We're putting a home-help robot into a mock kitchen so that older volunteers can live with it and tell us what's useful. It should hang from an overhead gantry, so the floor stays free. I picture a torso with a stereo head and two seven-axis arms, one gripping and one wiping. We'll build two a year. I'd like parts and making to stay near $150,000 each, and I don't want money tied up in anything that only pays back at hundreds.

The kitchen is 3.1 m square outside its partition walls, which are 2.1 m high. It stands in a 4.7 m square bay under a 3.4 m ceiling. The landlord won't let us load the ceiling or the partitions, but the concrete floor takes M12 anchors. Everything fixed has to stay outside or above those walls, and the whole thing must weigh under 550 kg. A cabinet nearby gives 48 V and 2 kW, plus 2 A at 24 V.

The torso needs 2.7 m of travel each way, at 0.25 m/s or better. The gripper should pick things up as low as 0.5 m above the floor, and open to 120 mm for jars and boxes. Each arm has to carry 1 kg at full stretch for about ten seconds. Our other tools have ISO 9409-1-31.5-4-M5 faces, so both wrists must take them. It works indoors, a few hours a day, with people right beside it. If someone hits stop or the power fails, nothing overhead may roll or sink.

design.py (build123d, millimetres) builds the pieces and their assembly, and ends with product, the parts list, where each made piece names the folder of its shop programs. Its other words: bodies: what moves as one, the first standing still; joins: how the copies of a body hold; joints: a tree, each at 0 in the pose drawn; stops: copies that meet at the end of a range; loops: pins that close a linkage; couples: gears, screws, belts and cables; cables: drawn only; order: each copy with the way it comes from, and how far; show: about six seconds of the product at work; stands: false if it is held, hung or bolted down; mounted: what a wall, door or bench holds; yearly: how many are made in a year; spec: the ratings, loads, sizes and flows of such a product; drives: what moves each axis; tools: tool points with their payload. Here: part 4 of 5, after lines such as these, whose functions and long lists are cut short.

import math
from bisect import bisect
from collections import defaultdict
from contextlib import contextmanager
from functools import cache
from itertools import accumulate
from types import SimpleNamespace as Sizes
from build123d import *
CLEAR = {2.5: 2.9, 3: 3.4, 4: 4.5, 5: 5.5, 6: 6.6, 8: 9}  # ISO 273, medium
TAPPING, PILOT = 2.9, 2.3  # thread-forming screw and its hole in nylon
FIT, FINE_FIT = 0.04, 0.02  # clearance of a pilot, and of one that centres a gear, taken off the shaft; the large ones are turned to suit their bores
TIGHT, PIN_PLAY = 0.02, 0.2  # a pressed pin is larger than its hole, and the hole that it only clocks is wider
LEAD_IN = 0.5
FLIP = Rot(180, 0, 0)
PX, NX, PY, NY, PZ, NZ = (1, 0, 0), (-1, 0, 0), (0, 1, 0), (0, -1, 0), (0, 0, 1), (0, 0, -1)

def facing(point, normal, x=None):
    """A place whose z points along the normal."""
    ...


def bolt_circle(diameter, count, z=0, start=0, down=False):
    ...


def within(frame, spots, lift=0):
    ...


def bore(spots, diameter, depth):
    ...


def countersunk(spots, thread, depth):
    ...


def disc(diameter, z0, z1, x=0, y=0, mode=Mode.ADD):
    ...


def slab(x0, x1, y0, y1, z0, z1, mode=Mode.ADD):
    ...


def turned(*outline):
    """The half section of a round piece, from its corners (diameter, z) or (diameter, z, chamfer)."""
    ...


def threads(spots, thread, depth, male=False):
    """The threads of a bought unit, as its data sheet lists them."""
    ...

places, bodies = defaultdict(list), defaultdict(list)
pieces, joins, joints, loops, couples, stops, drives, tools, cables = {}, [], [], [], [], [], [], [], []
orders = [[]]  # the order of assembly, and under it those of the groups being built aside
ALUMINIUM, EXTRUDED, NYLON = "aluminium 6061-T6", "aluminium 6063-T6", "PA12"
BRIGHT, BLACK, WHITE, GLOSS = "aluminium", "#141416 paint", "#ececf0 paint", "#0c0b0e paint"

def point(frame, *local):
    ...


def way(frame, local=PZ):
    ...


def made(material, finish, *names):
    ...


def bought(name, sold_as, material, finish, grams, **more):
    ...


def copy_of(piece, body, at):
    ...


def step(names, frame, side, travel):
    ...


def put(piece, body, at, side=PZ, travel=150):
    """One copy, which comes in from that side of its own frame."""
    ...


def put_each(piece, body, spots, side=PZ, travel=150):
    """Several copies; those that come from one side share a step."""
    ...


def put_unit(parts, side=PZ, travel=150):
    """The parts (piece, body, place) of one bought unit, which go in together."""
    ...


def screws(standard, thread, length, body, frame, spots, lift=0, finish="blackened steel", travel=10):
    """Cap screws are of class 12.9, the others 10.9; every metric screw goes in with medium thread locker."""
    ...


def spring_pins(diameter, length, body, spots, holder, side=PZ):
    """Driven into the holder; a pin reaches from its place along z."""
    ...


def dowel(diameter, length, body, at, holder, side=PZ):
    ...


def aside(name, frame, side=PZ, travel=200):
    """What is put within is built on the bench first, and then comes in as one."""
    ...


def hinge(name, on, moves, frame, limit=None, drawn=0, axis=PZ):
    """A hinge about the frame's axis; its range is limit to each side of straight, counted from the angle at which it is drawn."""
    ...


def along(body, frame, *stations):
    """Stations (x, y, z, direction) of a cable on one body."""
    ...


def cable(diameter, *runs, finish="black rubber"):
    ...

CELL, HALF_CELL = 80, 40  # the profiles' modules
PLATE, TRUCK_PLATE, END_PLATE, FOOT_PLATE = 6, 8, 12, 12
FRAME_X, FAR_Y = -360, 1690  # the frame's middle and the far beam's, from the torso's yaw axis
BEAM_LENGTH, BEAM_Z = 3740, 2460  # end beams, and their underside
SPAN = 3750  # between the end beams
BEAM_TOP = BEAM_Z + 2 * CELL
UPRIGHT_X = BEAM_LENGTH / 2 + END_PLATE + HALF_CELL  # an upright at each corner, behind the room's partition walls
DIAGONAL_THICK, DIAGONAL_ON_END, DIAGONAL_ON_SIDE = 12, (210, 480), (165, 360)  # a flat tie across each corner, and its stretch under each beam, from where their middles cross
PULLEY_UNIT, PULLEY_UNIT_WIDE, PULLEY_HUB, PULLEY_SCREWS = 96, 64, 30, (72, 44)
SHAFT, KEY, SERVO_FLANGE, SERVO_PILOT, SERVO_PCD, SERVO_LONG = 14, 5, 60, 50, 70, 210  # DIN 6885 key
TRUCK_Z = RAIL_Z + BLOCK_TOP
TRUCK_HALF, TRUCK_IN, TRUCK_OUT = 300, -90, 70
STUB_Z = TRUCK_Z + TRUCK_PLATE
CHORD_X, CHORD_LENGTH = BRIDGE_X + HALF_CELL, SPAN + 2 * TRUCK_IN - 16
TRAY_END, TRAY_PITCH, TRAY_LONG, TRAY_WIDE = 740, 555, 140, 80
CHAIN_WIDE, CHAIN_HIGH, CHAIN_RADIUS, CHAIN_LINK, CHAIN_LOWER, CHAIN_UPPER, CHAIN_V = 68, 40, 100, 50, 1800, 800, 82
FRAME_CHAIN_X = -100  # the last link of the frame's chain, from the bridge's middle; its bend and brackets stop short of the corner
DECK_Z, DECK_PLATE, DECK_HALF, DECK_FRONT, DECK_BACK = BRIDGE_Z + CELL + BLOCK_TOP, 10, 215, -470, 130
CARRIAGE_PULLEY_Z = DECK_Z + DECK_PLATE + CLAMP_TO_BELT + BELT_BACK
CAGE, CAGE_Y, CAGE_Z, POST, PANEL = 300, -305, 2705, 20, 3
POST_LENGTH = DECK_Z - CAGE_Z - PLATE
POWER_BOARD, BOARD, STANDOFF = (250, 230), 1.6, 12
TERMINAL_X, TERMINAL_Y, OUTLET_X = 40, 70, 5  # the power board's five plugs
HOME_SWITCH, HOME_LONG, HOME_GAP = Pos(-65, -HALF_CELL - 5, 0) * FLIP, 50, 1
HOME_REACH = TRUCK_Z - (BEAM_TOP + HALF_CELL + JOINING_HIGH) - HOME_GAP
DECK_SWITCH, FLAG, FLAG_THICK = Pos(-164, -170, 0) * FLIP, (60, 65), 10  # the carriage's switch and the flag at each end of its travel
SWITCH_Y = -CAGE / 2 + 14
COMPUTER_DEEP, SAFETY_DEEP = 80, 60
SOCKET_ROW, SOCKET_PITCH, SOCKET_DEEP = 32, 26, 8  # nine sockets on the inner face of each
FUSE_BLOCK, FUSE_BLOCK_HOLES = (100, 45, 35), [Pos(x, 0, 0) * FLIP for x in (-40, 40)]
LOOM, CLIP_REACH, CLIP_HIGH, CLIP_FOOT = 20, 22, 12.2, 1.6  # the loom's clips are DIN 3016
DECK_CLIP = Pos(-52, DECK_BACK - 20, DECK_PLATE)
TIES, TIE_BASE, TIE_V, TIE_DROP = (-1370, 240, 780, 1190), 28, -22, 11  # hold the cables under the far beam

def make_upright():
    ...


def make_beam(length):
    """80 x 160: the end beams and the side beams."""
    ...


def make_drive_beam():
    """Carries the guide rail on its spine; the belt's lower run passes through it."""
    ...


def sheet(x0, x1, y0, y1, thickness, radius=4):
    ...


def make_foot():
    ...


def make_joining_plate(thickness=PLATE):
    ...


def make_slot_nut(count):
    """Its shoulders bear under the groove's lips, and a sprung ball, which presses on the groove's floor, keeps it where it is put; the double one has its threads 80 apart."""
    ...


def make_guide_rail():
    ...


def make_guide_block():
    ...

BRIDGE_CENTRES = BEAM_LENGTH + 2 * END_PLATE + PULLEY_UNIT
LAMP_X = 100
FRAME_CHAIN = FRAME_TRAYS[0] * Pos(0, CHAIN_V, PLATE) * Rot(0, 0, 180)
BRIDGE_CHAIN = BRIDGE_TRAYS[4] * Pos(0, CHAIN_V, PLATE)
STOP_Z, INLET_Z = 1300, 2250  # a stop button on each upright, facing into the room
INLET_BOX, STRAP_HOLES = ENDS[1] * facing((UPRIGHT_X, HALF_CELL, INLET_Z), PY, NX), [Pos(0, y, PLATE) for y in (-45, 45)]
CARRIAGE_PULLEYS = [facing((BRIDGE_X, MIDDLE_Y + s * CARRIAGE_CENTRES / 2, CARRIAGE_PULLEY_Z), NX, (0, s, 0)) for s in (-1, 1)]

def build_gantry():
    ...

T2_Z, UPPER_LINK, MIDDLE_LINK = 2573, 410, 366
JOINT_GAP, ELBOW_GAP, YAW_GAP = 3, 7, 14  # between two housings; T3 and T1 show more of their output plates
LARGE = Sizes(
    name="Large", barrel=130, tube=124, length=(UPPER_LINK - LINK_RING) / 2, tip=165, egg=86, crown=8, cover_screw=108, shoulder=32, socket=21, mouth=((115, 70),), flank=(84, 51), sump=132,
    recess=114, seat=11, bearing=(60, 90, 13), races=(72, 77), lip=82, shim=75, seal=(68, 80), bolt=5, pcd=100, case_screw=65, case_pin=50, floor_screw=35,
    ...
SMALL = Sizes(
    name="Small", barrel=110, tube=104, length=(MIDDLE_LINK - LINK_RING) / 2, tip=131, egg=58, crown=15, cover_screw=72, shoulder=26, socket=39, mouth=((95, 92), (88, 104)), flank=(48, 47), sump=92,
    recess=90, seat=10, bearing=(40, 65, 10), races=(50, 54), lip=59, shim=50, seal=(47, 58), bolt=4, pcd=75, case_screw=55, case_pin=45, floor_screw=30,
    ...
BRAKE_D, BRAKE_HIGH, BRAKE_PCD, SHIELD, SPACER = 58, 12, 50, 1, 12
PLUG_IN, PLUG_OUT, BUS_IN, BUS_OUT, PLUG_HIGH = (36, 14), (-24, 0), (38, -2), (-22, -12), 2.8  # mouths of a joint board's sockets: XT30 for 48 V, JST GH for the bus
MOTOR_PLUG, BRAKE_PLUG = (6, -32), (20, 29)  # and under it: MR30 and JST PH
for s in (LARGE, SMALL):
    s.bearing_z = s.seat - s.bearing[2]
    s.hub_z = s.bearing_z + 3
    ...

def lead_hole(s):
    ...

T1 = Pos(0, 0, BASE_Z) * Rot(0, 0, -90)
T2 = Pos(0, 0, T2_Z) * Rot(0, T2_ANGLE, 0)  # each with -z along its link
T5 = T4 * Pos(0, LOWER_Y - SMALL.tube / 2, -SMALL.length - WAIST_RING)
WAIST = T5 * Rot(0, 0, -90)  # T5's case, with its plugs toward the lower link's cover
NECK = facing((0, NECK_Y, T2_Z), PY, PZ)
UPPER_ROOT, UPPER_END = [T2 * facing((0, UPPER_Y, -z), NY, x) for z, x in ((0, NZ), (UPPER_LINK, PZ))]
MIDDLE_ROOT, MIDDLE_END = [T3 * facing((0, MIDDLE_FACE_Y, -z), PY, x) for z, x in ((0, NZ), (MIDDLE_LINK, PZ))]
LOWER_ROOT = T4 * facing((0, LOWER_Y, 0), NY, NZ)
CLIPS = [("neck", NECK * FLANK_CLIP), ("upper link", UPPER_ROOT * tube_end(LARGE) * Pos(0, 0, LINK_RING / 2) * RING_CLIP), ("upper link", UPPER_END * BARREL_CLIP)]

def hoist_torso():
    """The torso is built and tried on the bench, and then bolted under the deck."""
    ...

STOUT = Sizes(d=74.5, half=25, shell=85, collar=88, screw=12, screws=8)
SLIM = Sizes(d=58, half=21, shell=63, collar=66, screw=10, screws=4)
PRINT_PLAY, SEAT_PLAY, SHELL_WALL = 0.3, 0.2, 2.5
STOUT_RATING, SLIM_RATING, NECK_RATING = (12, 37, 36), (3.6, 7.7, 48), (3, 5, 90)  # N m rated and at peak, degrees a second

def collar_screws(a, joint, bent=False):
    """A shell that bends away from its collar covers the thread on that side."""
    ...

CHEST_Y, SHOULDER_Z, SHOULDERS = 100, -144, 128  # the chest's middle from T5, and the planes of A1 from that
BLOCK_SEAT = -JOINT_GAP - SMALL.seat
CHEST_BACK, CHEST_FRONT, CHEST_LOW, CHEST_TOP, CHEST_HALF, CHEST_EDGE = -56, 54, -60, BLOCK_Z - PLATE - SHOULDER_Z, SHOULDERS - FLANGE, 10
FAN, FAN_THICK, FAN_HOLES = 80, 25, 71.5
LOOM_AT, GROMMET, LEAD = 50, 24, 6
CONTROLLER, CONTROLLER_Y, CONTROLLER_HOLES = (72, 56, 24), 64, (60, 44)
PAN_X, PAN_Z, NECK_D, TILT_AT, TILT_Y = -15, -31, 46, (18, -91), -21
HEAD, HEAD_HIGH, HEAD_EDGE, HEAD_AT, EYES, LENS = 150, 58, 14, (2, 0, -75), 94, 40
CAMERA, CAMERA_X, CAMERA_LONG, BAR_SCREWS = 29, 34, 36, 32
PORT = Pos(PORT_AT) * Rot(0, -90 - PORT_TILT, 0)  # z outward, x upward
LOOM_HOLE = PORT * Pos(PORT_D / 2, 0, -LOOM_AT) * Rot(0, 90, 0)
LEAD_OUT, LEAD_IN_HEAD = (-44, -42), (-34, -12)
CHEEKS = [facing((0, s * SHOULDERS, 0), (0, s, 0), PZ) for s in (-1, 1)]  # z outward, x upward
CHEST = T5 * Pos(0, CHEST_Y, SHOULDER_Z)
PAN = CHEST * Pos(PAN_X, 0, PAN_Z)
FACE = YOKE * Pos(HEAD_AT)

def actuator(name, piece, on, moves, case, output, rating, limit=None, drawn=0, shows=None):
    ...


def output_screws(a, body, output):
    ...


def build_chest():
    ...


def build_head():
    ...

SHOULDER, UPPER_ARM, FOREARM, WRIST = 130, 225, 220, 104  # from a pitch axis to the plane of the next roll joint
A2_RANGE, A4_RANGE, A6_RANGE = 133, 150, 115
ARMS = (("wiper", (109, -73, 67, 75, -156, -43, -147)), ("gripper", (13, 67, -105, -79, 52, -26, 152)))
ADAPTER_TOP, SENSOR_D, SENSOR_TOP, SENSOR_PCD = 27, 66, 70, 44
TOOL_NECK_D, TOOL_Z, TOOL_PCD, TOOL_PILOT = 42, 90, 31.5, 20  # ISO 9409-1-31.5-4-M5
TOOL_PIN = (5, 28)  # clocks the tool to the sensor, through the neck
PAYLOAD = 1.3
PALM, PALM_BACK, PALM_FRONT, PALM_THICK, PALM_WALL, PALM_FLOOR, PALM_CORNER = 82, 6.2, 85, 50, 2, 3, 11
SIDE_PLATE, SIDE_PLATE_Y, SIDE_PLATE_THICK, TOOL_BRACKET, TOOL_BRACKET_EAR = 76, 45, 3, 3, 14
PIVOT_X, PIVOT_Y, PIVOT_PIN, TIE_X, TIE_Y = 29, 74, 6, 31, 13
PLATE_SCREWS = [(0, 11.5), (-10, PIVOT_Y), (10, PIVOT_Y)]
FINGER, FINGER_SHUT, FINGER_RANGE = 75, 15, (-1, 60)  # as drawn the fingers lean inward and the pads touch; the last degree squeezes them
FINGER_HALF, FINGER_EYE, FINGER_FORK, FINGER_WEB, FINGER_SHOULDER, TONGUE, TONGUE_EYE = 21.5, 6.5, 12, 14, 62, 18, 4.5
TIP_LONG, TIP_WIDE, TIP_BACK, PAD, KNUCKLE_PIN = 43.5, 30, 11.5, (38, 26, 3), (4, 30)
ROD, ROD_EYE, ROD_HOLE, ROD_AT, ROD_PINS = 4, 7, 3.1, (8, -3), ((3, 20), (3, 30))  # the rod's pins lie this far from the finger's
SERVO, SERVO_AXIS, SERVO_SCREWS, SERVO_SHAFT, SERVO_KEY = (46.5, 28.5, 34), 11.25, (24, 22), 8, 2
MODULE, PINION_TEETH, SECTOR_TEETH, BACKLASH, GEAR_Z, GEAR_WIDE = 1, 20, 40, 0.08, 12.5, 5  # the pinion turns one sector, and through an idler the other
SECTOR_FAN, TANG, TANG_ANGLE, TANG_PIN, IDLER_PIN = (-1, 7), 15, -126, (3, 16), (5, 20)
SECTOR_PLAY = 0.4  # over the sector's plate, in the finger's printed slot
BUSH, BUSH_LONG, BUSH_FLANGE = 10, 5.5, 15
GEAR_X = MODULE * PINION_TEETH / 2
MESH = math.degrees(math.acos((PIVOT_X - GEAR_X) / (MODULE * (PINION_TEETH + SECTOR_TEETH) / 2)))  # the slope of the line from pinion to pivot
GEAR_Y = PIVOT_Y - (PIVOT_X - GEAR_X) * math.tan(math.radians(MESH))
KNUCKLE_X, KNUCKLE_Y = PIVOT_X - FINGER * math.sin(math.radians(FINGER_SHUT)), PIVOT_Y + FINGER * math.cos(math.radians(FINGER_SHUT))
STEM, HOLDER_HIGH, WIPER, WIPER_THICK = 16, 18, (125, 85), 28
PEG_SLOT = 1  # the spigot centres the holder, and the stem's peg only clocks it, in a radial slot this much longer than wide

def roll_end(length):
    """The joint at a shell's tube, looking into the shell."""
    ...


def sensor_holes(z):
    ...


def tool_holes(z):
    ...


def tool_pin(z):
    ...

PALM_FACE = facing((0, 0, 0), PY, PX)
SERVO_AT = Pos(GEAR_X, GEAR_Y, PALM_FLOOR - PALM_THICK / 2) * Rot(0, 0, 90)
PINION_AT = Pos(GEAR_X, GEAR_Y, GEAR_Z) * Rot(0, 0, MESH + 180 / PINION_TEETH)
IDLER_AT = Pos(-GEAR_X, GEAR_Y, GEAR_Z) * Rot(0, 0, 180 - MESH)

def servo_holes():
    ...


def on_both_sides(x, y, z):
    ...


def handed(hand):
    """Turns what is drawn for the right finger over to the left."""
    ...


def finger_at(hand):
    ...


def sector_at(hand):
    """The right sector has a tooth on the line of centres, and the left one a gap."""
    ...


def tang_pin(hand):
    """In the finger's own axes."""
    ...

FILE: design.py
def make_palm():
    """A tray for servo and gears. The fingers straddle a block in each front corner; a deck over the gears takes the idler's pin."""
    half, top, floor, fork = PALM / 2, PALM_THICK / 2, PALM_FLOOR - PALM_THICK / 2, FINGER_FORK - PRINT_PLAY
    deck, corner, beside = GEAR_Z + GEAR_WIDE + 0.5, PIVOT_Y - 10, (SERVO[1] + PRINT_PLAY) / 2
    rod_x, rod_y, eye = PIVOT_X + ROD_AT[0], PIVOT_Y + ROD_AT[1], ROD_EYE / 2 + 0.4
    with BuildSketch() as outline:
        Polygon((-half, PALM_BACK), (half, PALM_BACK), (half, PALM_FRONT), (-half, PALM_FRONT), align=None)
        fillet(outline.vertices().group_by(Axis.Y)[-1], PALM_CORNER)
        fillet(outline.vertices().group_by(Axis.Y)[0], 3)
    with BuildPart() as palm:
        extrude(outline.sketch, top, both=True)
        slab(PALM_WALL - half, half - PALM_WALL, PALM_BACK + PALM_WALL, corner, floor, top, Mode.SUBTRACT)
        slab(-PIVOT_X + 7, PIVOT_X - 7, corner, PALM_FRONT - PALM_WALL, floor, deck, Mode.SUBTRACT)
        for s in (-1, 1):
            for z0, z1 in ((fork, -floor), (floor, -fork)):
                slab(s * (PIVOT_X - 11), s * half, corner, PALM_FRONT, z0, z1, Mode.SUBTRACT)
            slab(s * 11, s * half, corner, PALM_FRONT, fork, deck, Mode.SUBTRACT)
            with BuildSketch():
                Polygon(*[(s * x, y) for x, y in [(rod_x - eye, rod_y - eye), (half, rod_y - eye), (half, PALM_FRONT), (PIVOT_X, PALM_FRONT), (rod_x - eye, rod_y + eye)][::s]], align=None)
            extrude(amount=ROD / 2 + PRINT_PLAY, both=True, mode=Mode.SUBTRACT)
            slab(GEAR_X + s * beside, GEAR_X + s * (beside + 3), GEAR_Y - 32, GEAR_Y + 8, floor, floor + 10)  # ribs beside the servo take its torque
        for z0, z1 in ((floor, GEAR_Z - PRINT_PLAY), (deck, top)):
            slab(-GEAR_X - 5, -GEAR_X + 5, GEAR_Y - 5, GEAR_Y + 5 if z0 < 0 else corner, z0, z1)
        for z0, z1 in ((floor, floor + 5), (deck, top)):
            slab(-3.5, 3.5, PALM_BACK + PALM_WALL, PLATE_SCREWS[0][1] + 3.5, z0, z1)
        slab(-14, 14, PIVOT_Y - 4, PALM_FRONT - PALM_WALL, floor, floor + 5)
        bore(on_both_sides(PIVOT_X, PIVOT_Y, top) + on_both_sides(TIE_X, TIE_Y, top), PIVOT_PIN + SEAT_PLAY, PALM_THICK)
        bore(on_both_sides(rod_x, rod_y, top), ROD_PINS[0][0], top + ROD_PINS[0][1] / 2)
        bore([Pos(-GEAR_X, GEAR_Y, top)], IDLER_PIN[0], IDLER_PIN[1])
        bore([PALM_FACE * Pos(0, 0, PALM_BACK + PALM_WALL)], 10, PALM_WALL)
        for side in (1, -1):
            bore(within(handed(side), [Pos(x, y, top) for x, y in PLATE_SCREWS]), PILOT, 8)
        bore(within(SERVO_AT, servo_holes(), PALM_FLOOR), CLEAR[2.5], PALM_FLOOR)
        bore(within(SERVO_AT, servo_holes(), PALM_FLOOR), 5.2, 1.5)
    return palm.part


def make_side_plate():
    t = SIDE_PLATE_THICK
    with BuildPart() as plate:
        sheet(-SIDE_PLATE / 2, SIDE_PLATE / 2, SIDE_PLATE_Y - SIDE_PLATE / 2, SIDE_PLATE_Y + SIDE_PLATE / 2, t, 6)
        bore([Pos(x, y, t) for x, y in PLATE_SCREWS] + on_both_sides(TIE_X, TIE_Y, t), 3.2, t)
        countersunk(on_both_sides(PIVOT_X, PIVOT_Y, t), 3, t)
        bore([Pos(GEAR_X, GEAR_Y, t)], BUSH, t)
    return plate.part


PILLAR_THREADS = [Pos(0, 0, PALM_THICK / 2), Pos(0, 0, -PALM_THICK / 2) * FLIP]


def make_pillar():
    with BuildPart() as pillar:
        Cylinder(PIVOT_PIN / 2, PALM_THICK)
        bore(PILLAR_THREADS, 3, 15)
    return pillar.part


def make_flanged_bush():
    with BuildPart() as bush:
        revolve(turned((SERVO_SHAFT + FIT, 1 - BUSH_LONG), (BUSH + TIGHT, 1 - BUSH_LONG, 0.3), (BUSH + TIGHT, 0), (BUSH_FLANGE, 0), (BUSH_FLANGE, 1), (SERVO_SHAFT + FIT, 1)), Axis.Z)
    return bush.part


def make_gripper_servo():
    with BuildPart() as servo:
        sheet(SERVO_AXIS - SERVO[0], SERVO_AXIS, -SERVO[1] / 2, SERVO[1] / 2, SERVO[2], 3)
        bore([Pos(0, 0, SERVO[2])], SERVO_SHAFT + 4.06, 8)
        bore(servo_holes(), 2.5, 6)
    return servo.part


PINION_LONG = PALM_THICK / 2 + SIDE_PLATE_THICK + 1 - BUSH_LONG - PRINT_PLAY - GEAR_Z


def make_gripper_servo_shaft():
    """From the shoulder on which the pinion sits; its end runs in the side plate's bush, which keeps the pinion on its key."""
    end = PINION_LONG + PRINT_PLAY + BUSH_LONG
    with BuildPart() as shaft:
        revolve(turned((0, -8.4), (SERVO_SHAFT + 4, -8.4), (SERVO_SHAFT + 4, 0), (SERVO_SHAFT - FINE_FIT, 0), (SERVO_SHAFT - FINE_FIT, end, LEAD_IN), (0, end)), Axis.Z)
        slab(0, SERVO_SHAFT / 2 + 0.8, (FINE_FIT - SERVO_KEY) / 2, (SERVO_KEY - FINE_FIT) / 2, 0, PINION_LONG - 1)  # DIN 6885 key
    return shaft.part


def gear_outline(teeth):
    """Involute teeth, 20 degrees, with one on +x."""
    pitch, step = MODULE * teeth / 2, 2 * math.pi / teeth
    base, root, tip = pitch * math.cos(math.radians(20)), pitch - 1.25 * MODULE, pitch + MODULE
    involute = lambda r: math.tan(a := math.acos(min(base / r, 1))) - a
    half = lambda r: step / 4 - BACKLASH / 2 / pitch + involute(pitch) - involute(r)
    at = lambda r, angle: (r * math.cos(angle), r * math.sin(angle))
    with BuildSketch() as outline:
        Circle(root)
        for k in range(teeth):
            with BuildLine():
                for s in (-1, 1):
                    Line(at(root - 1, k * step + s * half(base)), at(base, k * step + s * half(base)))
                    ThreePointArc(*[at(r, k * step + s * half(r)) for r in (base, pitch, tip)])
                for r, radius in ((tip, tip), (root - 1, base)):
                    Line(*[at(r, k * step + s * half(radius)) for s in (-1, 1)])
            make_face()
    return outline.sketch


def gear_blank(hub):
    """The pinion, with its hub, or the idler, before the teeth are cut."""
    tip, inside = MODULE * (PINION_TEETH + 2), SERVO_SHAFT if hub else IDLER_PIN[0] + 0.1
    with BuildPart() as blank:
        top = [(13, GEAR_WIDE), (13, PINION_LONG, LEAD_IN), (inside, PINION_LONG)] if hub else [(inside, GEAR_WIDE)]
        revolve(turned((inside, 0), (tip, 0, 0.3), (tip, GEAR_WIDE, 0.3), *top), Axis.Z)
    return blank.part


def make_finger_gear(hub):
    with BuildPart() as gear:
        add(gear_blank(hub))
        extrude(gear_outline(PINION_TEETH), PALM_THICK, both=True, mode=Mode.INTERSECT)
        if hub:
            slab(0, SERVO_SHAFT / 2 + 1, -SERVO_KEY / 2, SERVO_KEY / 2, 0, PINION_LONG, Mode.SUBTRACT)
    return gear.part


def sector_blank():
    """A fan for the teeth, and a tang that is pinned in the finger."""
    step, tip = 360 / SECTOR_TEETH, MODULE * (SECTOR_TEETH / 2 + 1)
    first, last = (SECTOR_FAN[0] - 0.5) * step, (SECTOR_FAN[-1] + 0.5) * step
    with BuildSketch() as blank:
        with BuildLine():
            arc = CenterArc((0, 0), tip, first, last - first)
            Polyline(arc @ 1, (0, 0), arc @ 0)
        make_face()
        Circle(FINGER_EYE - 0.5)
        with Locations(Rot(0, 0, TANG_ANGLE)):
            SlotCenterPoint((TANG / 2, 0), (TANG, 0), 7)
    return blank.sketch


def make_sector():
    with BuildPart() as sector:
        extrude(sector_blank(), GEAR_WIDE)
        extrude(gear_outline(SECTOR_TEETH), GEAR_WIDE, dir=PZ, mode=Mode.INTERSECT)
        bore([Pos(0, 0, GEAR_WIDE)], PIVOT_PIN + 0.1, GEAR_WIDE)
        bore([Rot(0, 0, TANG_ANGLE) * Pos(TANG, 0, GEAR_WIDE)], TANG_PIN[0], GEAR_WIDE)
    return sector.part

def make_finger(hand):
    """From its pivot along y: a fork that holds the sector, a web with the guide rod's channel outside, and a tongue for the tip."""
    side = lambda *points: Polygon(*[(hand * x, y) for x, y in points[::hand]], align=None)
    with BuildSketch() as outline:
        Circle(FINGER_EYE)
        side((-FINGER_EYE, 0), (6, -2), (12, 20), (10, FINGER_SHOULDER), (2.5, FINGER_SHOULDER + 3), (2.5, FINGER), (-TONGUE_EYE, FINGER), (-FINGER_EYE, FINGER_SHOULDER))
        with Locations((0, FINGER)):
            Circle(TONGUE_EYE)
    with BuildSketch(Plane.YZ) as taper:
        half = [(-FINGER_EYE, FINGER_HALF), (22, FINGER_HALF), (FINGER_SHOULDER, TIP_WIDE / 2), (FINGER_SHOULDER, TONGUE / 2), (FINGER + TONGUE_EYE, TONGUE / 2)]
        Polygon(*[(y, -z) for y, z in half], *half[::-1], align=None)
    with BuildPart() as finger:
        extrude(outline.sketch, PALM_THICK, both=True)
        extrude(taper.sketch, PALM, both=True, mode=Mode.INTERSECT)
        slab(-PALM, PALM, -PALM, FINGER_WEB, -FINGER_FORK, FINGER_FORK, Mode.SUBTRACT)
        slab(-PALM, PALM, -PALM, FINGER_WEB, FINGER_FORK, GEAR_Z, Mode.SUBTRACT)
        slab(-PALM, PALM, -PALM, TANG + 4, GEAR_Z, GEAR_Z + GEAR_WIDE + SECTOR_PLAY, Mode.SUBTRACT)
        slab(hand * 4.2, hand * PALM, 0, FINGER_SHOULDER + 4, -ROD / 2 - 0.5, ROD / 2 + 0.5, Mode.SUBTRACT)
        for s in (-1, 1):  # pockets beside the channel lighten it
            slab(hand * -3.5, hand * PALM, TANG + 9, FINGER_SHOULDER - 11, s * 5, s * 13, Mode.SUBTRACT)
        bore([Pos(0, 0, FINGER_HALF)], PIVOT_PIN + SEAT_PLAY, 2 * FINGER_HALF)
        bore([Pos(0, FINGER, FINGER_HALF)], KNUCKLE_PIN[0] + SEAT_PLAY, 2 * FINGER_HALF)
        bore([Pos(0, FINGER_SHOULDER - 6, FINGER_HALF)], 4, 2 * FINGER_HALF)
        bore([tang_pin(hand)], *TANG_PIN)
    return finger.part


def make_guide_rod():
    with BuildPart() as rod:
        with BuildSketch():
            Rectangle(ROD, FINGER, align=(Align.CENTER, Align.MIN))
            with Locations((0, 0), (0, FINGER)):
                Circle(ROD_EYE / 2)
                Circle(ROD_HOLE / 2, mode=Mode.SUBTRACT)
        extrude(amount=ROD)
    return rod.part


def make_finger_tip():
    """From the knuckle along y: two ears over the finger's tongue, and between them a slotted lug for the guide rod."""
    face, back = PAD[2] - KNUCKLE_X, ROD_AT[1] - ROD_EYE / 2
    with BuildPart() as tip:
        with BuildSketch() as side:
            Polygon((face, back), (TIP_BACK, back), (TIP_BACK, TIP_LONG - 14), (TIP_BACK - 6, TIP_LONG), (face, TIP_LONG), align=None)
            fillet(side.vertices().filter_by(lambda v: v.Y < 0 or v.X > 0), ROD_EYE / 2)
        extrude(amount=TIP_WIDE / 2, both=True)
        slab(face, TONGUE_EYE + 0.5, back, TONGUE_EYE + 0.5, -TONGUE / 2 - PRINT_PLAY, TONGUE / 2 + PRINT_PLAY, Mode.SUBTRACT)
        slab(face, TIP_BACK, back, TONGUE_EYE + 0.5, -ROD / 2 - PRINT_PLAY, ROD / 2 + PRINT_PLAY, Mode.SUBTRACT)
        for (x, y), pin in (((0, 0), KNUCKLE_PIN), (ROD_AT, ROD_PINS[1])):
            bore([Pos(x, y, TIP_WIDE / 2)], *pin)
    return tip.part


def make_finger_pad():
    with BuildPart() as pad:
        sheet(-PAD[0], 0, -PAD[1] / 2, PAD[1] / 2, PAD[2], 3)
    return pad.part


def make_wiper_stem():
    with BuildPart() as stem:
        pilot = TOOL_PILOT + PRINT_PLAY
        revolve(turned((pilot, 0, LEAD_IN), (TOOL_NECK_D, 0, LEAD_IN), (TOOL_NECK_D, STEM, 1), (TOOL_PILOT, STEM), (TOOL_PILOT, STEM + 3, LEAD_IN), (10, STEM + 3), (10, 4), (pilot, 4)), Axis.Z)
        bore(tool_holes(STEM), CLEAR[5], STEM)
        bore([tool_pin(0)[0] * FLIP], TOOL_PIN[0] + SEAT_PLAY, 5)
        disc(TOOL_PIN[0], STEM, STEM + 3, TOOL_PCD / 2)
    return stem.part


def make_wiper_holder():
    with BuildPart() as holder:
        for z, long, wide, radius in ((0, 70, 52, 20), (HOLDER_HIGH - 4, WIPER[0] - 6, WIPER[1] - 6, 26)):
            with BuildSketch(Plane.XY.offset(z)):
                RectangleRounded(long, wide, radius)
        loft()
        extrude(holder.faces().sort_by(Axis.Z)[-1], 4)
        bore([Pos(0, 0, 4)], TOOL_PILOT + PRINT_PLAY, 4)
        with BuildSketch():
            with Locations(*tool_pin(0)):
                SlotCenterToCenter(PEG_SLOT, TOOL_PIN[0] + PRINT_PLAY)
        extrude(amount=4, mode=Mode.SUBTRACT)
        bore(tool_holes(HOLDER_HIGH), CLEAR[5], HOLDER_HIGH)
        bore(tool_holes(HOLDER_HIGH), 9.5, HOLDER_HIGH - 6)
    return holder.part


def make_wiping_pad():
    with BuildPart() as pad:
        sheet(-WIPER[0] / 2, WIPER[0] / 2, -WIPER[1] / 2, WIPER[1] / 2, WIPER_THICK, 29)
        fillet(pad.edges().group_by(Axis.Z)[-1], 16)
        fillet(pad.edges().group_by(Axis.Z)[0], 3)
    return pad.part


made(NYLON, GLOSS, "Shoulder shell", "Upper arm shell", "Forearm shell", "Wrist shell")
made(ALUMINIUM, BLACK, "Tool adapter")
made(ALUMINIUM, BRIGHT, "Tool neck")
made(ALUMINIUM, "#1672c0 paint", "Side plate")
made("aluminium 5052-H32", BLACK, "Tool bracket")
made("aluminium 7075-T6", BRIGHT, "Sector")
made("aluminium 7075-T6", BLACK, "Guide rod")
made("alloy steel 42CrMo4", "bright steel", "Pinion")
made("brass C360", "brass", "Idler")
made(NYLON, WHITE, "Palm", "Driving finger", "Driven finger")
made(NYLON, BLACK, "Finger tip", "Wiper stem")
made(NYLON, "#d9d2d8 paint", "Wiper holder")
made("rubber NBR", "black rubber", "Finger pad")
for name, finish in (("Wiper force sensor", "#4a3a1c paint"), ("Gripper force sensor", "#1c1b1e paint")):
    bought(name, "six-axis force and torque sensor 66 x 43, 200 N, 10 N m, 24 V 2 W", "aluminium", finish, 255, threads=threads(sensor_holes(ADAPTER_TOP), 4, 8) + threads(tool_holes(SENSOR_TOP), 5, 10))
BUS_SERVO = "brushless bus servo 46.5 x 28.5 x 34 with absolute encoder and keyed shaft 8, 24 V, 2.6 N m, 7.8 at stall"
bought("Gripper servo", BUS_SERVO, "aluminium", BLACK, 100, threads=threads(servo_holes(), 2.5, 6))
bought("Gripper servo shaft", BUS_SERVO, "steel", "bright steel", 13)
bought("Pillar", f"round standoff M3 x {PALM_THICK}, outside {PIVOT_PIN}, female-female, stainless steel", "stainless steel", "bright steel", 9.5, threads=threads(PILLAR_THREADS, 3, 15))
bought("Flanged bush", "flanged composite bush 8 x 10 x 5.5, flange 15", "tin-plated steel", "bright steel", 1.9)
bought("Wiping pad", "foam pad 125 x 85 x 28 in a microfibre sleeve, with self-adhesive hook-and-loop backing", "foam", "#d6ced6 fabric", 18)


# ---------------------------------------------------------------- Arms: assembly

PITCH_AXIS = facing((0, 0, 0), PY, PZ)


def arm_frames(arm):
    """For A1 to A7 in turn, the place of the case and that of the output; z runs along the joint's axis."""
    side, angles = next((k, angles) for k, (name, angles) in enumerate(ARMS) if name == arm)
    link, frames = CHEST * CHEEKS[side], []
    for k, (angle, length) in enumerate(zip(angles, (SHOULDER, SHOULDER, UPPER_ARM, FOREARM, WRIST, WRIST, 0))):
        turned_link = link * (Rot(0, angle, 0) if k % 2 else Rot(0, 0, angle))
        frames += [link * PITCH_AXIS, turned_link * PITCH_AXIS] if k % 2 else [link, turned_link]
        link = turned_link * Pos(0, 0, length)
    return frames


ARM_LINKS = (("shoulder", "Shoulder shell", SHOULDER), ("arm root", "Shoulder shell", SHOULDER), ("upper arm", "Upper arm shell", UPPER_ARM),
             ("forearm", "Forearm shell", FOREARM), ("wrist", "Wrist shell", WRIST), ("hand root", "Wrist shell", WRIST), ("hand", None, 0))


def shell_frame(frames, k):
    """Link k of an arm: a shell comes tube first after a roll joint, and collar first after a pitch joint."""
    return frames[2 * k + 1] if k % 2 else frames[2 * k + 2] * Rot(0, 180, 0)


def shell_ends(arm, k):
    """The joints of link k, the inner one first, each with whether the shell bends away from it."""
    shell = shell_frame(arm_frames(arm), k)
    return [(shell, True), (shell * roll_end(ARM_LINKS[k][2]), False)][::1 if k % 2 else -1]


def fit_shell(arm, k):
    (link, piece, _), before = ARM_LINKS[k], STOUT if k < 4 else SLIM
    put(piece, body := f"{arm} {link}", shell_frame(arm_frames(arm), k), PZ if k % 2 else NX, 60)
    screws("ISO10642", 3, before.screw, body, Pos(), collar_screws(before, *shell_ends(arm, k)[0]))


def build_arm(arm, angles):
    """The first shell has come in with A1, since the chest's plate would hide some of its screws."""
    frames, limits = arm_frames(arm), (None, A2_RANGE, None, A4_RANGE, None, A6_RANGE, None)
    for k, ((link, *_), (after, *_)) in enumerate(zip(ARM_LINKS, ARM_LINKS[1:])):
        unit, a, rating = ("Arm actuator", STOUT, STOUT_RATING) if k < 3 else ("Wrist actuator", SLIM, SLIM_RATING)
        if k:
            fit_shell(arm, k)
        actuator(f"{arm} A{k + 2}", unit, f"{arm} {link}", f"{arm} {after}", *frames[2 * k + 2:2 * k + 4], rating, limits[k + 1], angles[k + 1], "Tool actuator" if after == "hand" else None)
        screws("ISO10642", 3, a.screw, f"{arm} {link}", Pos(), collar_screws(a, *shell_ends(arm, k)[1]))
    body, flange = f"{arm} hand", frames[-1]
    with aside(f"{arm} sensor", flange, PZ, 60):
        put("Tool adapter", body, flange)
        put(f"{arm.capitalize()} force sensor", body, flange)
        screws("ISO10642", 4, 12, body, flange, sensor_holes(SLIM.half + 1))
    output_screws(SLIM, body, flange)
    with aside(f"{arm} tool neck", flange, PZ, 60):
        dowel(*TOOL_PIN, body, flange * tool_pin((SENSOR_TOP + TOOL_Z - TOOL_PIN[1]) / 2)[0], put("Tool neck", body, flange))
    return body, flange * Pos(0, 0, TOOL_Z)


def build_wiper(body, at):
    put("Wiper stem", body, at)
    holder = put("Wiper holder", body, at * Pos(0, 0, STEM))
    screws("ISO4762", 5, 50, body, at, tool_holes(STEM + 6))
    joins.append([pad := put("Wiping pad", body, at * Pos(0, 0, STEM + HOLDER_HIGH)), holder, "glue"])  # only the hook tape is glued, and the pad peels off it
    tools.append({"on": pad, "at": point(at, 0, 0, STEM + HOLDER_HIGH + WIPER_THICK), "payload_kg": PAYLOAD})


def build_finger(hand, name, body, at, palm):
    """The finger slides over its block and is held by a pillar; the tip is pinned to it in place, and the rod to the palm and the tip."""
    pivot, rod, tip = at * finger_at(hand), f"{name} rod", f"{name} tip"
    knuckle, rod_at = at * Pos(hand * KNUCKLE_X, KNUCKLE_Y, 0) * handed(hand), at * Pos(hand * ROD_AT[0], ROD_AT[1], 0) * finger_at(hand)
    with aside(name, at, PY, 60):
        finger = put(name.capitalize(), name, pivot)
        sector = step([copy_of("Sector", name, at * sector_at(hand))], pivot, NY, 40)[0]
        pin, = spring_pins(*TANG_PIN, name, [pivot * tang_pin(hand) * Pos(0, 0, -TANG_PIN[1])], finger)
        joins.append([pin, sector, "press"])  # it is driven through the tang's reamed hole too
        joins.append([put("Finger pad", name, pivot * handed(hand) * facing((-FINGER_EYE, FINGER_SHOULDER - 2, 0), NX, PY)), finger, "glue"])
    put("Pillar", body, pivot, PZ, 60)
    put("Guide rod", rod, rod_at * Pos(0, 0, -ROD / 2), (hand, 0, 0), 30)
    spring_pins(*ROD_PINS[0], body, [rod_at * Pos(0, 0, -ROD_PINS[0][1] / 2)], palm)
    with aside(tip, knuckle, PY, 30):
        end = put("Finger tip", tip, knuckle)
        joins.append([put("Finger pad", tip, knuckle * facing((PAD[2] - KNUCKLE_X, TIP_LONG, 0), NX, PY)), end, "glue"])
    for (x, y), pin in (((0, 0), KNUCKLE_PIN), (ROD_AT, ROD_PINS[1])):
        spring_pins(*pin, tip, [knuckle * Pos(x, y, -TIP_WIDE / 2)], end)
    for joint, on, frame in ((name, body, pivot), (rod, body, rod_at), (tip, name, pivot * Pos(0, FINGER, 0))):
        hinge(joint, on, joint, frame, axis=(0, 0, -hand))
    joints[-3]["range"] = FINGER_RANGE
    loops.append({"between": [rod, tip], "at": point(knuckle, *ROD_AT, 0), "axis": way(at)})
    return sector


def build_gripper(body, face):
    at, outer = face * PALM_FACE.inverse(), PALM_THICK / 2 + SIDE_PLATE_THICK
    put("Tool bracket", body, at, PY)
    screws("ISO7380", 5, 30, body, face, tool_holes(TOOL_BRACKET))
    with aside("gripper", at, PY, 60):
        palm = put("Palm", body, at)
        servo = put_unit([("Gripper servo", body, at * SERVO_AT), ("Gripper servo shaft", "finger pinion", at * PINION_AT)])
        screws("ISO7380", 2.5, 6, body, at * SERVO_AT, servo_holes(), PALM_FLOOR - 1.5)
        right, left = [build_finger(hand, name, body, at, palm) for hand, name in ((1, "driving finger"), (-1, "driven finger"))]
        idler = copy_of("Idler", "finger idler", at * IDLER_AT)
        orders[-1].append({"put": [idler], "path": [[round(v * far, 3) for v in way(at * IDLER_AT, side)] for side, far in ((NX, 3), ((Rot(0, 0, MESH + 90) * Pos(1, 0, 0)).position, 16), (PZ, 30))]})
        dowel(*IDLER_PIN, body, at * Pos(-GEAR_X, GEAR_Y, PALM_THICK / 2 - IDLER_PIN[1]), palm)
        pinion = put("Pinion", "finger pinion", at * PINION_AT, PZ, 40)
        for side in (-1, 1):
            with aside(f"side plate {(3 + side) // 2}", plate := at * handed(side), PZ, 40):
                holder = put("Side plate", body, plate * Pos(0, 0, PALM_THICK / 2))
                if side > 0:
                    joins.append([put("Flanged bush", body, plate * Pos(GEAR_X, GEAR_Y, outer), PZ, 20), holder, "press"])
            screws("ISO10642", 3, 16, body, plate, on_both_sides(PIVOT_X, PIVOT_Y, outer), finish="zinc steel")
            screws("TAPPING", TAPPING, 9.5, body, plate, [Pos(x, y, outer) for x, y in PLATE_SCREWS], finish="zinc steel")
            if side < 0:
                put_each("Pillar", body, within(at, on_both_sides(TIE_X, TIE_Y, 0)), PZ, 60)
    for side in (-1, 1):
        screws("ISO7380", 3, 12, body, at * handed(side), on_both_sides(TIE_X, TIE_Y, outer + TOOL_BRACKET), finish="zinc steel")
    hinge("finger pinion", body, "finger pinion", at * PINION_AT)
    hinge("finger idler", body, "finger idler", at * IDLER_AT, axis=NZ)
    couples.extend([
        {"follows": "finger pinion", "drive": "driving finger", "ratio": SECTOR_TEETH / PINION_TEETH, "between": [pinion, right]},
        {"follows": "finger idler", "drive": "finger pinion", "ratio": 1, "between": [idler, pinion]},
        {"follows": "driven finger", "drive": "finger idler", "ratio": PINION_TEETH / SECTOR_TEETH, "between": [left, idler]},
    ])
    drives.append({"joint": "driving finger", "by": servo, "rated": 4.7, "peak": 7, "speed": 45, "brake": False})  # 2 to 1 at 90%: 32 N on each pad, and 48 N at half of stall, to which the servo's current is limited
    tools.append({"on": palm, "at": point(at, 0, KNUCKLE_Y + TIP_LONG - PAD[0] / 2, 0), "payload_kg": PAYLOAD})


def build_arms():
    for (arm, angles), build_tool in zip(ARMS, (build_wiper, build_gripper)):
        build_tool(*build_arm(arm, angles))


# ---------------------------------------------------------------- Cables

WORLD = Pos()
RED, GREEN, BLUE, BROWN, GREY = "#b02018 rubber", "#2f8a4a rubber", "#2a6fc4 rubber", "#6a3a22 rubber", "#c9c9c4 rubber"
CORE, BUS, LANES = 2.8, 2.4, (-2.9, 2.9, 0)  # from joint board to joint board: two cores of 1.5 mm2 and a twisted pair, and their places in a cable tube
SAFETY_X, COMPUTER_X = SAFETY_DEEP - CAGE / 2, CAGE / 2 - COMPUTER_DEEP  # their faces in the cage
SOCKET_X, SOCKET_Z = CONTROLLER[0] / 2 - 3, CHEST_TOP - 15  # on the arms' controllers
LOOM_START = (-62, -262, DECK_Z - 14)  # in the cage, where its cores part for their sockets
FUSE_Y, FUSE_Z = CAGE_Y + CAGE / 2 - 14, DECK_Z - POST_LENGTH / 2  # the fuse block's middle


def socket(x, k, out=False):
    """The station at socket k, from the middle of the row on the unit whose face lies at x."""
    return x + math.copysign(SOCKET_DEEP, x), CAGE_Y + k * SOCKET_PITCH, DECK_Z - POST_LENGTH / 2 + SOCKET_ROW, PX if (x > 0) != out else NX


def in_clip(body, at):
    return along(body, at, *[(CLIP_REACH, y, CLIP_HIGH, PY) for y in (-7, 7)])


def through_chain(fixed, moving, at, y):
    """Along the lower run, round the bend and back along the upper one."""
    low, high, bend = CHAIN_HIGH / 2, CHAIN_HIGH / 2 + 2 * CHAIN_RADIUS, CHAIN_LOWER
    return (along(fixed, at, (-20, y, low, PX), (bend, y, low, PX), (bend + CHAIN_RADIUS, y, low + CHAIN_RADIUS, PZ), (bend, y, high, NX))
            + along(moving, at, (bend - CHAIN_UPPER, y, high, NX)))


def wire_gantry():
    left, right, near, under = FRAME_X - UPRIGHT_X, FRAME_X + BRIDGE_CENTRES / 2, FAR_Y - SPAN, BEAM_Z - 12
    inlet, chain_y, chord_top, deck_top = near - HALF_CELL - 32, near - CHAIN_V, STUB_Z + HALF_CELL + 8, DECK_Z + DECK_PLATE
    below = BEAM_Z - DIAGONAL_THICK - 18  # clear of the corners' diagonals and their screws
    servo = [along("bridge", CARRIAGE_PULLEYS[0], (0, SERVO_FLANGE / 2 + 15, PULLEY_UNIT_WIDE / 2 + SERVO_LONG - z, NY)) for z in (40, 27, 18)]

    def to_the_bridge(y):
        return (along("frame", WORLD, (left + 60, inlet + y / 2, 2250, PX), (left + 170, chain_y + y, 2370, PZ), (left + 280, chain_y + y, BEAM_Z + 20, PX))
                + through_chain("frame", "bridge", FRAME_CHAIN, -y) + along("bridge", WORLD, (FRAME_CHAIN_X - 60 - y, chain_y - 35, TRUCK_Z + 10, PZ)))

    def along_side_beam(x, off=0):
        """Under the near diagonal, up to the beam's inner face, and down under the far one."""
        dip, rise = DIAGONAL_ON_SIDE[1] + 20, DIAGONAL_ON_SIDE[1] + 260
        return [(x + off, near + dip, below, PY), *[(x, y, BEAM_Z + 30 + off, PY) for y in (near + rise, FAR_Y - rise)], (x + off, FAR_Y - dip, below, PY)]

    def to_the_far_end(off):
        """Round the upright, and along the side beam's inner face."""
        return [(left + 12 - off, inlet, INLET_Z + 34, PZ), (left + 50, near - 20, INLET_Z + 85 + off, PY), (left + 44, near + 60, INLET_Z + 110 + off, (-0.5, 1, 0.6)),
                *along_side_beam(left - 32, off)]

    cable(8, to_the_bridge(22), along("bridge", WORLD, (-95, near - 125, CARRIAGE_PULLEY_Z + 30, PZ), (-55, near - 130, CARRIAGE_PULLEY_Z + 90, PX)), servo[0])
    for d, finish, y, down_at, end in ((12, "black rubber", 0, -20, socket(SAFETY_X, 0)), (8, GREEN, -12, 8, socket(COMPUTER_X, 0)), (8, GREEN, 12, -6, socket(SAFETY_X, -1))):  # 48 V, network, stop circuit
        behind, beside, level = near - TRUCK_OUT - 42, TRUCK_HALF + 20, chord_top + 8 + y  # round the outside of the truck, clear of the cage's travel
        cable(d, to_the_bridge(y),
              along("bridge", WORLD, (0, behind, level, PX), (beside - 55, behind, level, PX), (beside, behind + 55, level, PY), (beside, near + 110, level, PY), (CHORD_X - y * 0.8, near + 330, chord_top, PY),
                    (CHORD_X - y * 0.8, TRAY_END + 70, chord_top, PY), (CHORD_X + CHAIN_V / 2, TRAY_END + 120 + y, chord_top + 2, PX)),
              along("bridge", BRIDGE_CHAIN, (-60, y, CHAIN_HIGH / 2 + 6, PX)), through_chain("bridge", "carriage", BRIDGE_CHAIN, y)[1:],
              along("carriage", WORLD, (CHORD_X + CHAIN_V - y, -185, deck_top + 20, PY), (CHORD_X + 25, -125 - y, deck_top + 45, NX), (90, -150 - y, deck_top + 48, (-1, -0.7, 0)), (down_at, -240, DECK_Z, NZ), end), finish=finish)
    for d, finish, off, end in ((8, "black rubber", 0, [(right - 450, FAR_Y, below, PX), (right - 150, FAR_Y + 60, below, PX), (right - 90, FAR_Y + 190, BEAM_TOP - 60, PZ), (right, FAR_Y + 236, BEAM_TOP + 3, PZ)]),
                                (5, BLUE, 12, [(FRAME_X + 1400, FAR_Y - 64, under - 10, PX), (FRAME_X + 1540, FAR_Y - 64, BEAM_Z + 8, PX), (FRAME_X + 1608, FAR_Y - 62, BEAM_Z + 40, PZ), (FRAME_X + 1610, FAR_Y - 66, BEAM_Z + 55, PZ)])):
        y, tied = FAR_Y + TIE_V + 2.8 - 0.6 * off, BEAM_Z - TIE_DROP
        bights = [(FRAME_X + (a + b) / 2, y - 20, tied - (b - a) * (0.035 + off / 800), PX) for a, b in zip(TIES, TIES[1:])]
        sag = sorted([(FRAME_X + x, y, tied, PX) for x in TIES] + bights + [(FRAME_X + LAMP_X, y - 14, tied - 8, (1, 0, 0.08))])
        cable(d, along("frame", WORLD, *to_the_far_end(off), (left + 110, FAR_Y - 60 - off, below, PX), (left + 420, y - off / 2, below, PX), *sag, *end), finish=finish)
    onto_button = lambda x, y: ((x, y, STOP_Z + 500, NZ), (x, y, STOP_Z + 34, NZ))
    post, near_face, far_face = FRAME_X + UPRIGHT_X, near + HALF_CELL + 20, FAR_Y - HALF_CELL - 20
    across = [(x, near + 36, z, PX) for x, z in ((left + 190, below), (left + 420, below), (left + 620, under), (post - 620, under), (post - 420, below), (post - 220, below))]
    cable(6, along("frame", WORLD, (left + 20, inlet, INLET_Z - 34, NZ), (left + 48, near - 20, INLET_Z - 200, (0, 0.3, -1)), (left + 44, near + 48, INLET_Z - 350, NZ), *onto_button(left, near_face)))
    cable(6, along("frame", WORLD, *to_the_far_end(24), *onto_button(left, far_face)))
    cable(6, along("frame", INLET_BOX, (0, 0, 70, PZ), (0, -30, 100, NY), (0, -290, 28, NY)))  # from the pendant's socket to its receiver
    cable(6, along("frame", WORLD, (left + 30, inlet, INLET_Z + 34, PZ), *across, (post - 10, near_face, under - 200, NZ), *onto_button(post - 10, near_face)))
    cable(6, along("frame", WORLD, (post + 10, near_face, STOP_Z + 34, PZ), (post + 10, near_face, under - 150, PZ), *along_side_beam(post + 32), *onto_button(post, far_face)))
    cable(3, along("frame", WORLD, (FRAME_X + LAMP_X - 24, FAR_Y, BEAM_Z - 5, NX), (FRAME_X, FAR_Y - 30, under - 20, NX), (FRAME_X + (TIES[0] + TIES[1]) / 2, FAR_Y - 44, BEAM_Z - 72, NX)))
    cable(3, along("frame", WORLD, (FRAME_X + LAMP_X - 24, near, BEAM_Z - 5, NX), (FRAME_X - 60, near, under - 6, NX), (left + 220, near - 30, below, NX), (left + 12, inlet, 2284, NZ)))
    switch, outside, mark = TRUCK_Z + HOME_LONG - HOME_REACH, -CHORD_X - 24, -HOME_SWITCH.position.Y
    cable(4, along("bridge", WORLD, (-65, FAR_Y - mark, switch, PZ), (-65, FAR_Y - mark, chord_top - 8, PZ), (-65, FAR_Y - 75, chord_top + 14, NY), (-150, FAR_Y - 135, chord_top + 4, NX), (outside - 8, FAR_Y - 220, chord_top - 6, NY), (outside, FAR_Y - 400, STUB_Z + 8, NY),
                   (outside, near + 400, STUB_Z + 8, NY), (outside - 8, near + 220, chord_top - 6, NY), (-215, near + 95, chord_top + 10, PX), (-90, near + 95, chord_top + 10, PX),
                   (-65, near + 70, chord_top + 14, NY), (-65, near + 20, chord_top + 60, (0, -1, 1)), (-12, near - 95, CARRIAGE_PULLEY_Z + 80, NY)), servo[1], finish=BLUE)
    cable(4, along("bridge", WORLD, (65, near + mark, switch, PZ), (65, near + mark, chord_top, PZ), (40, near, chord_top + 110, (-0.2, -0.5, 1)), (-2, near - 95, CARRIAGE_PULLEY_Z + 80, NY)), servo[2], finish=BLUE)


def wire_cage():
    board, window, behind = CAGE_Z + PLATE + STANDOFF + BOARD + 12, DECK_Z - 62, CAGE_Y + CAGE / 2 + 1
    above = lambda k: (14 * k - 35, FUSE_Y, FUSE_Z + FUSE_BLOCK[1] / 2, PZ)
    run = lambda d, finish, *stations: cable(d, along("carriage", WORLD, *stations), finish=finish)
    run(6, RED, socket(SAFETY_X, -2, True), (-TERMINAL_X, CAGE_Y - TERMINAL_Y, board, NZ))  # 48 V to the power board
    run(6, RED, socket(SAFETY_X, -3, True), (TERMINAL_X, CAGE_Y - TERMINAL_Y, board, NZ))  # and through the torso's contactor
    run(5, GREEN, socket(COMPUTER_X, -2, True), (-12, CAGE_Y + SWITCH_Y, CAGE_Z + PLATE + 44, NZ))
    run(4, "black rubber", socket(COMPUTER_X, -4, True), (30, CAGE_Y + SWITCH_Y, CAGE_Z + PLATE + 44, NZ))
    run(6, RED, (-TERMINAL_X, CAGE_Y + TERMINAL_Y, board, PZ), (-66, -196, window - 30, (-0.3, 0.6, 0.6)), (-98, behind - 8, window - 16, PY), (-98, -134, window - 16, (0.4, 1, 0)), (-75, -116, window - 16, PX))  # 48 V to the converter
    run(6, "black rubber", (-75, -116, window + 14, NX), (-98, -134, window + 14, (-0.4, -1, 0)), (-98, behind - 8, window + 14, NY), (-70, -174, window - 10, (1, 0, -1)), (-FUSE_BLOCK[0] / 2, FUSE_Y, FUSE_Z, PX))  # and 24 V back
    run(4, "black rubber", above(5), (44, -185, FUSE_Z + 50, (1, -1, 0)), socket(COMPUTER_X, 4))
    run(4, "black rubber", above(0), (-50, -185, FUSE_Z + 50, (-1, -1, 0)), socket(SAFETY_X, 4))
    run(5, RED, above(1), (-40, -205, FUSE_Z + 56, (-0.5, -1, 0)), socket(SAFETY_X, 3))  # both arms' branches, through their contactor
    run(3, RED, above(3), (-20, -240, FUSE_Z + 52, (-1, -1, 0.3)), (*LOOM_START, PZ))  # the branches of fan and cameras
    run(6, RED, socket(SAFETY_X, 2, True), (*LOOM_START, PZ))  # the arms' 24 V and their stop pair
    run(5, GREEN, socket(COMPUTER_X, 1, True), (-30, -272, FUSE_Z + 44, NX), (*LOOM_START, PZ))
    switch = DECK_SWITCH.position
    run(4, BLUE, (switch.X, switch.Y, DECK_Z + HOME_LONG - HOME_REACH, PZ), (switch.X + 8, switch.Y - 40, DECK_Z + 40, (0.3, -1, 0)), (-120, -370, DECK_Z + 24, (1, -0.6, 0)), (-66, -400, DECK_Z - 30, NZ), socket(SAFETY_X, -4))


def lead_ends(lead):
    """For plus, minus and the bus: where the lead meets a joint board's inlet and its outlet."""
    return [((PLUG_IN[0], PLUG_IN[1] - y), (PLUG_OUT[0], PLUG_OUT[1] + y)) if y else (BUS_IN, BUS_OUT) for y in (-2.5, 2.5, 0)][lead]


def onto_board(s, body, at, lead):
    (x, y), z = lead_ends(lead)[0], s.board_z + BOARD + PLUG_HIGH
    return along(body, at, (x + 14, y, z, NX), (x, y, z, NX))


def through_drive(s, case, at, lead):
    (x, y), z, lane = lead_ends(lead)[1], s.board_z + BOARD + PLUG_HIGH, LANES[lead]
    return along(case, at, (x, y, z, PX), (-10, lane + y / 3, z, (1, -y / 20, 0)), (0, lane, z - 10, NZ), (0, lane, z - 30, NZ))


def up_the_tube(s, body, at, lead):
    y = lead_ends(lead)[0][1]
    return along(body, at, (s.length, y, s.tube / 2 + 8, NX), (s.tip - 40, y, s.tube / 2 + 22, (-1, 0, 0.4))) + onto_board(s, body, at, lead)


def off_the_output(s, body, at, lead):
    return along(body, at, (0, LANES[lead], s.seat, PZ), (0, LANES[lead], s.pilot_z - 8, PZ), (22, LANES[lead], s.pilot_z + 14, PX))

def wire_torso():
    drives_at = ((LARGE, "carriage", T1), (LARGE, "neck", NECK), (LARGE, "upper link", UPPER_END), (SMALL, "middle link", MIDDLE_END), (SMALL, "lower link", WAIST))
    top, high = CAGE_Z + PLATE + STANDOFF + BOARD + 12, LARGE.board_z + BOARD + PLUG_HIGH
    over_the_deck = lambda x: along("carriage", WORLD, (x + 20, -205, DECK_Z, PZ), (x + 8, -150, DECK_Z + 45, PY), (x, -95, DECK_Z + 45, PY))
    for lead, (d, finish) in enumerate(((CORE, RED), (CORE, "black rubber"), (BUS, GREEN))):
        t1, t2, t3, t4, t5 = [through_drive(*drive, lead) for drive in drives_at]
        (x, y), lane = lead_ends(lead)[0], LANES[lead]
        source = [(TERMINAL_X + lane, CAGE_Y + TERMINAL_Y, top, PZ), (OUTLET_X + lane, CAGE_Y + TERMINAL_Y, top, PZ)] if lane else [socket(COMPUTER_X, 3, True)]
        cable(d, along("carriage", WORLD, source[0]), over_the_deck(y), along("carriage", T1, (x + 20, y, high + 10, NZ), (x + 11, y, high, NX), (x, y, high, NX)), finish=finish)
        if lane:  # the feed of T2 to T5 passes T1's board
            t1 = along("carriage", WORLD, source[1]) + over_the_deck(lane - 12) + along("carriage", T1, (0, lane, high + 10, NZ), (0, lane, high - 30, NZ))
        cable(d, t1, along("neck", T1, (0, lane, -YAW_GAP, NZ)), up_the_tube(LARGE, "neck", NECK, lead)[1:], finish=finish)
        cable(d, t2, off_the_output(LARGE, "upper link", UPPER_ROOT, lead), up_the_tube(LARGE, "upper link", UPPER_END, lead), finish=finish)
        cable(d, t3, off_the_output(SMALL, "middle link", MIDDLE_ROOT, lead), up_the_tube(SMALL, "middle link", MIDDLE_END, lead), finish=finish)
        plug = SMALL.board_z + BOARD + PLUG_HIGH
        cable(d, t4, off_the_output(SMALL, "lower link", LOWER_ROOT, lead), along("lower link", WAIST, (x + 8, y, plug + 20, (0.5, 0, -1)), (x + 10, y, plug + 3, (-0.5, 0, -1)), (x, y, plug, NX)), finish=finish)
    cable(BUS, t5, along("chest", T5, (0, 0, BLOCK_SEAT - 12, NZ)), along("chest", CHEST, (8, -CHEST_Y + 14, CHEST_TOP + 32, (0.2, 1, -0.6)), (35, -10, CHEST_TOP + 10, NZ), (43, -34, SOCKET_Z, NY), (SOCKET_X, 12 - CONTROLLER_Y, SOCKET_Z, NX)), finish=GREEN)
    for s, body, at in drives_at:
        for k, hole in enumerate(within(lead_hole(s), bolt_circle(2.4, 3))):
            (x, y, _), plug_y = hole.position, MOTOR_PLUG[1] + 3.5 * (1 - k)
            cable(2, along(body, at, (x, y, s.shield_z - 1, PZ), (x, y, s.board_z - 12, PZ), (MOTOR_PLUG[0] + 8, plug_y, s.board_z - PLUG_HIGH, NX), (MOTOR_PLUG[0], plug_y, s.board_z - PLUG_HIGH, NX)), finish=BROWN)
        for y in (-1, 1):
            cable(1.4, along(body, at * Rot(0, 0, 30), (BRAKE_D / 2, y, s.brake_z + 8, PX), (BRAKE_D / 2 + 6 + y, y, s.encoder_z + 2, PZ)),
                  along(body, at, (BRAKE_PLUG[0], BRAKE_PLUG[1] + y, s.board_z - PLUG_HIGH, NX)), finish=BLUE)


def wire_loom():
    over = DECK_Z + DECK_PLATE + CLIP_HIGH
    cable(LOOM, along("carriage", WORLD, (*LOOM_START, PZ), (-96, -190, over + 24, (-0.3, 1, 0)), (-102, 0, over, PY), (-58, 68, over + 10, (0.7, 1, 0))), in_clip("carriage", Pos(0, 0, DECK_Z) * DECK_CLIP),
          along("carriage", WORLD, (-36, 190, over - 2, PY), (-50, 262, over - 72, NZ), (-66, 190, over - 144, NY), (-74, 118, over - 146, NY)),
          along("neck", WORLD, (-82, 56, T2_Z + 146, NZ)), in_clip(*CLIPS[0]),
          along("neck", Pos(0, 0, T2_Z), (-74, -46, 78, (0.25, -1, 0.1)), (5, -100, 86, (1, 0.2, 0)), (75, -58, 66, (0.8, 0.7, -1))),
          along("upper link", Pos(0, 0, T2_Z), (93, -51, -20, (-0.15, -0.5, -1)), (18, -47, -94, (-1, 0.5, -0.1))), along("upper link", T2, (-49, -27, -101, (-1, -0.8, -0.9))),
          in_clip(*CLIPS[1]), along("upper link", T2, (-74, -77, 60 - UPPER_LINK, NZ), (-LARGE.barrel / 2 - CLIP_HIGH, -77, -UPPER_LINK, NZ)), in_clip(*CLIPS[2]),
          along("chest", WORLD, (-470, -90, 2160, (-0.5, 0, -1)), (-558, -70, 1965, (-0.05, 0.1, -1)), (-480, -50, 1842, (1, 0.15, -0.8)), (-372, -25, 1797, (1, 0.15, -0.25))),
          along("chest", CHEST * LOOM_HOLE, (0, 0, 6, NZ), (0, 0, -16, NZ)))


def wire_chest():
    loom = along("chest", CHEST * LOOM_HOLE, (0, 0, -16, NZ))
    for s in (-1, 1):
        cable(4, loom, along("chest", CHEST, (-64, s * 26, 40, (0.6, s, -0.1)), (-50, s * 44, 43, (1, s, 0.2)), (-SOCKET_X, s * (CONTROLLER_Y - 12), SOCKET_Z, PX)), finish=RED)
        cable(1.5, along("chest", CHEST, (SOCKET_X, s * (CONTROLLER_Y + 12), SOCKET_Z, PX), (43, s * (CONTROLLER_Y + 14), 34, NZ), (20, s * 92, 6, (-1, s / 2, -0.5)), (0, s * (SHOULDERS - STOUT.half + 2), 0, (0, s, 0))), finish=GREY)
    for x, finish in ((-1, RED), (1, "black rubber")):
        cable(1.5, loom, along("chest", CHEST * PORT, (22, 10 + x, -FAN_THICK - 16, NX), (0, x, -FAN_THICK - 3, PZ)), finish=finish)
        cable(1.5, along("chest", CHEST, (SOCKET_X, CONTROLLER_Y - 12, SOCKET_Z + x, PX), (43, 36, SOCKET_Z + x, NY), (35 + x, 10, CHEST_TOP + 4, PZ), (10, x, CHEST_TOP + 24, NX), (PAN_X + x, 0, CHEST_TOP + 3, NZ), (PAN_X + x, 0, PAN_Z + SLIM.half - 2, NZ)), finish=finish)
        cable(1.5, along("head neck", PAN * Pos(x, 0, 0), (0, 0, 2 - SLIM.half, NZ), (6, 6, TILT_AT[1] + 26, NZ), (13, 11, TILT_AT[1] + 9, (0.4, -0.2, -1)), (TILT_AT[0], TILT_Y + SLIM.half - 2, TILT_AT[1], NY)), finish=finish)
    slack = [(-34, 10, -6, PY), (-50, 42, -6, NX), (-64, 0, -10, NY), (-48, -42, -10, PX)]  # drawn out of the head as it pans and tilts
    cable(LEAD, loom, along("chest", CHEST, (-48, -36, 0, (0.1, -0.3, -1)), (*LEAD_OUT, CHEST_LOW + 8, NZ), (-78, -42, CHEST_LOW - 22, (-1, 0, -0.3))),
          along("head", CHEST, (-100, -34, CHEST_LOW - 42, (0.1, 0.2, -1))), along("head", FACE, (*LEAD_IN_HEAD, HEAD_HIGH / 2 + 4, NZ), *slack, (-8, LEAD_IN_HEAD[1], 0, PX)))
    for s in (-1, 1):
        cable(3, along("head", FACE, (-8, LEAD_IN_HEAD[1], 0, (1, s, 0)), (2, s * 36, 0, (0.3, s, 0)), (CAMERA_X - CAMERA_LONG / 2, s * EYES / 2, 0, PX)))


def wire_arms():
    for arm, _ in ARMS:
        frames = arm_frames(arm)
        for k, (link, _, length) in enumerate(ARM_LINKS[:-1]):
            head, tube = STOUT if k < 4 else SLIM, STOUT if k < 3 else SLIM
            cable(1.5, along(f"{arm} {link}", shell_frame(frames, k), (0, 0, head.half - 2, PZ), (10, 0, head.half + 8, PX), (head.collar / 2 + 6, 0, head.half + 2, (1, 0, -0.3)), (length - tube.half + 2, 0, 0, PX)), finish=GREY)
        for y, finish in ((-1.1, RED), (1.1, "black rubber")):
            cable(1.5, along(f"{arm} hand", frames[-1], (0, 7 * y, SLIM.half - 2, PZ), (0, 7 * y, ADAPTER_TOP - 2, PZ)), finish=finish)
            if arm == "gripper":
                cable(2, along("gripper hand", frames[-1], (0, y, SLIM.half - 2, PZ), (0, y, TOOL_Z + GEAR_Y + SERVO_AXIS - SERVO[0], PZ)), finish=finish)
        cable(2, along(f"{arm} hand", frames[-1], (SENSOR_D / 2 - 7, 0, SENSOR_TOP, PZ), (SENSOR_D / 2 + 2, 0, SENSOR_TOP + 10, PZ), (TOOL_NECK_D / 2, 0, TOOL_Z - 3, NX)), finish=BROWN)


# ---------------------------------------------------------------- The whole


def copies(piece, shape):
    return [at * shape for at in places[piece]]


build_gantry()
hoist_torso()
build_chest()
build_head()
build_arms()
wire_gantry()
wire_cage()
wire_torso()
wire_loom()
wire_chest()
wire_arms()

if __name__ == "__main__":
    assembly = Compound(children=[
        *copies("Upright", make_upright()),  # Upright
        *copies("Foot", make_foot()),  # Foot
        *copies("Slot nut", make_slot_nut(1)),  # Slot nut
        *copies("Double slot nut", make_slot_nut(2)),  # Double slot nut
        *copies("End beam", make_beam(BEAM_LENGTH)),  # End beam
        *copies("Drive beam", make_drive_beam()),  # Drive beam
        *copies("Guide rail", make_guide_rail()),  # Guide rail
        *copies("Guide block", make_guide_block()),  # Guide block
        *copies("Joining plate", make_joining_plate()),  # Joining plate
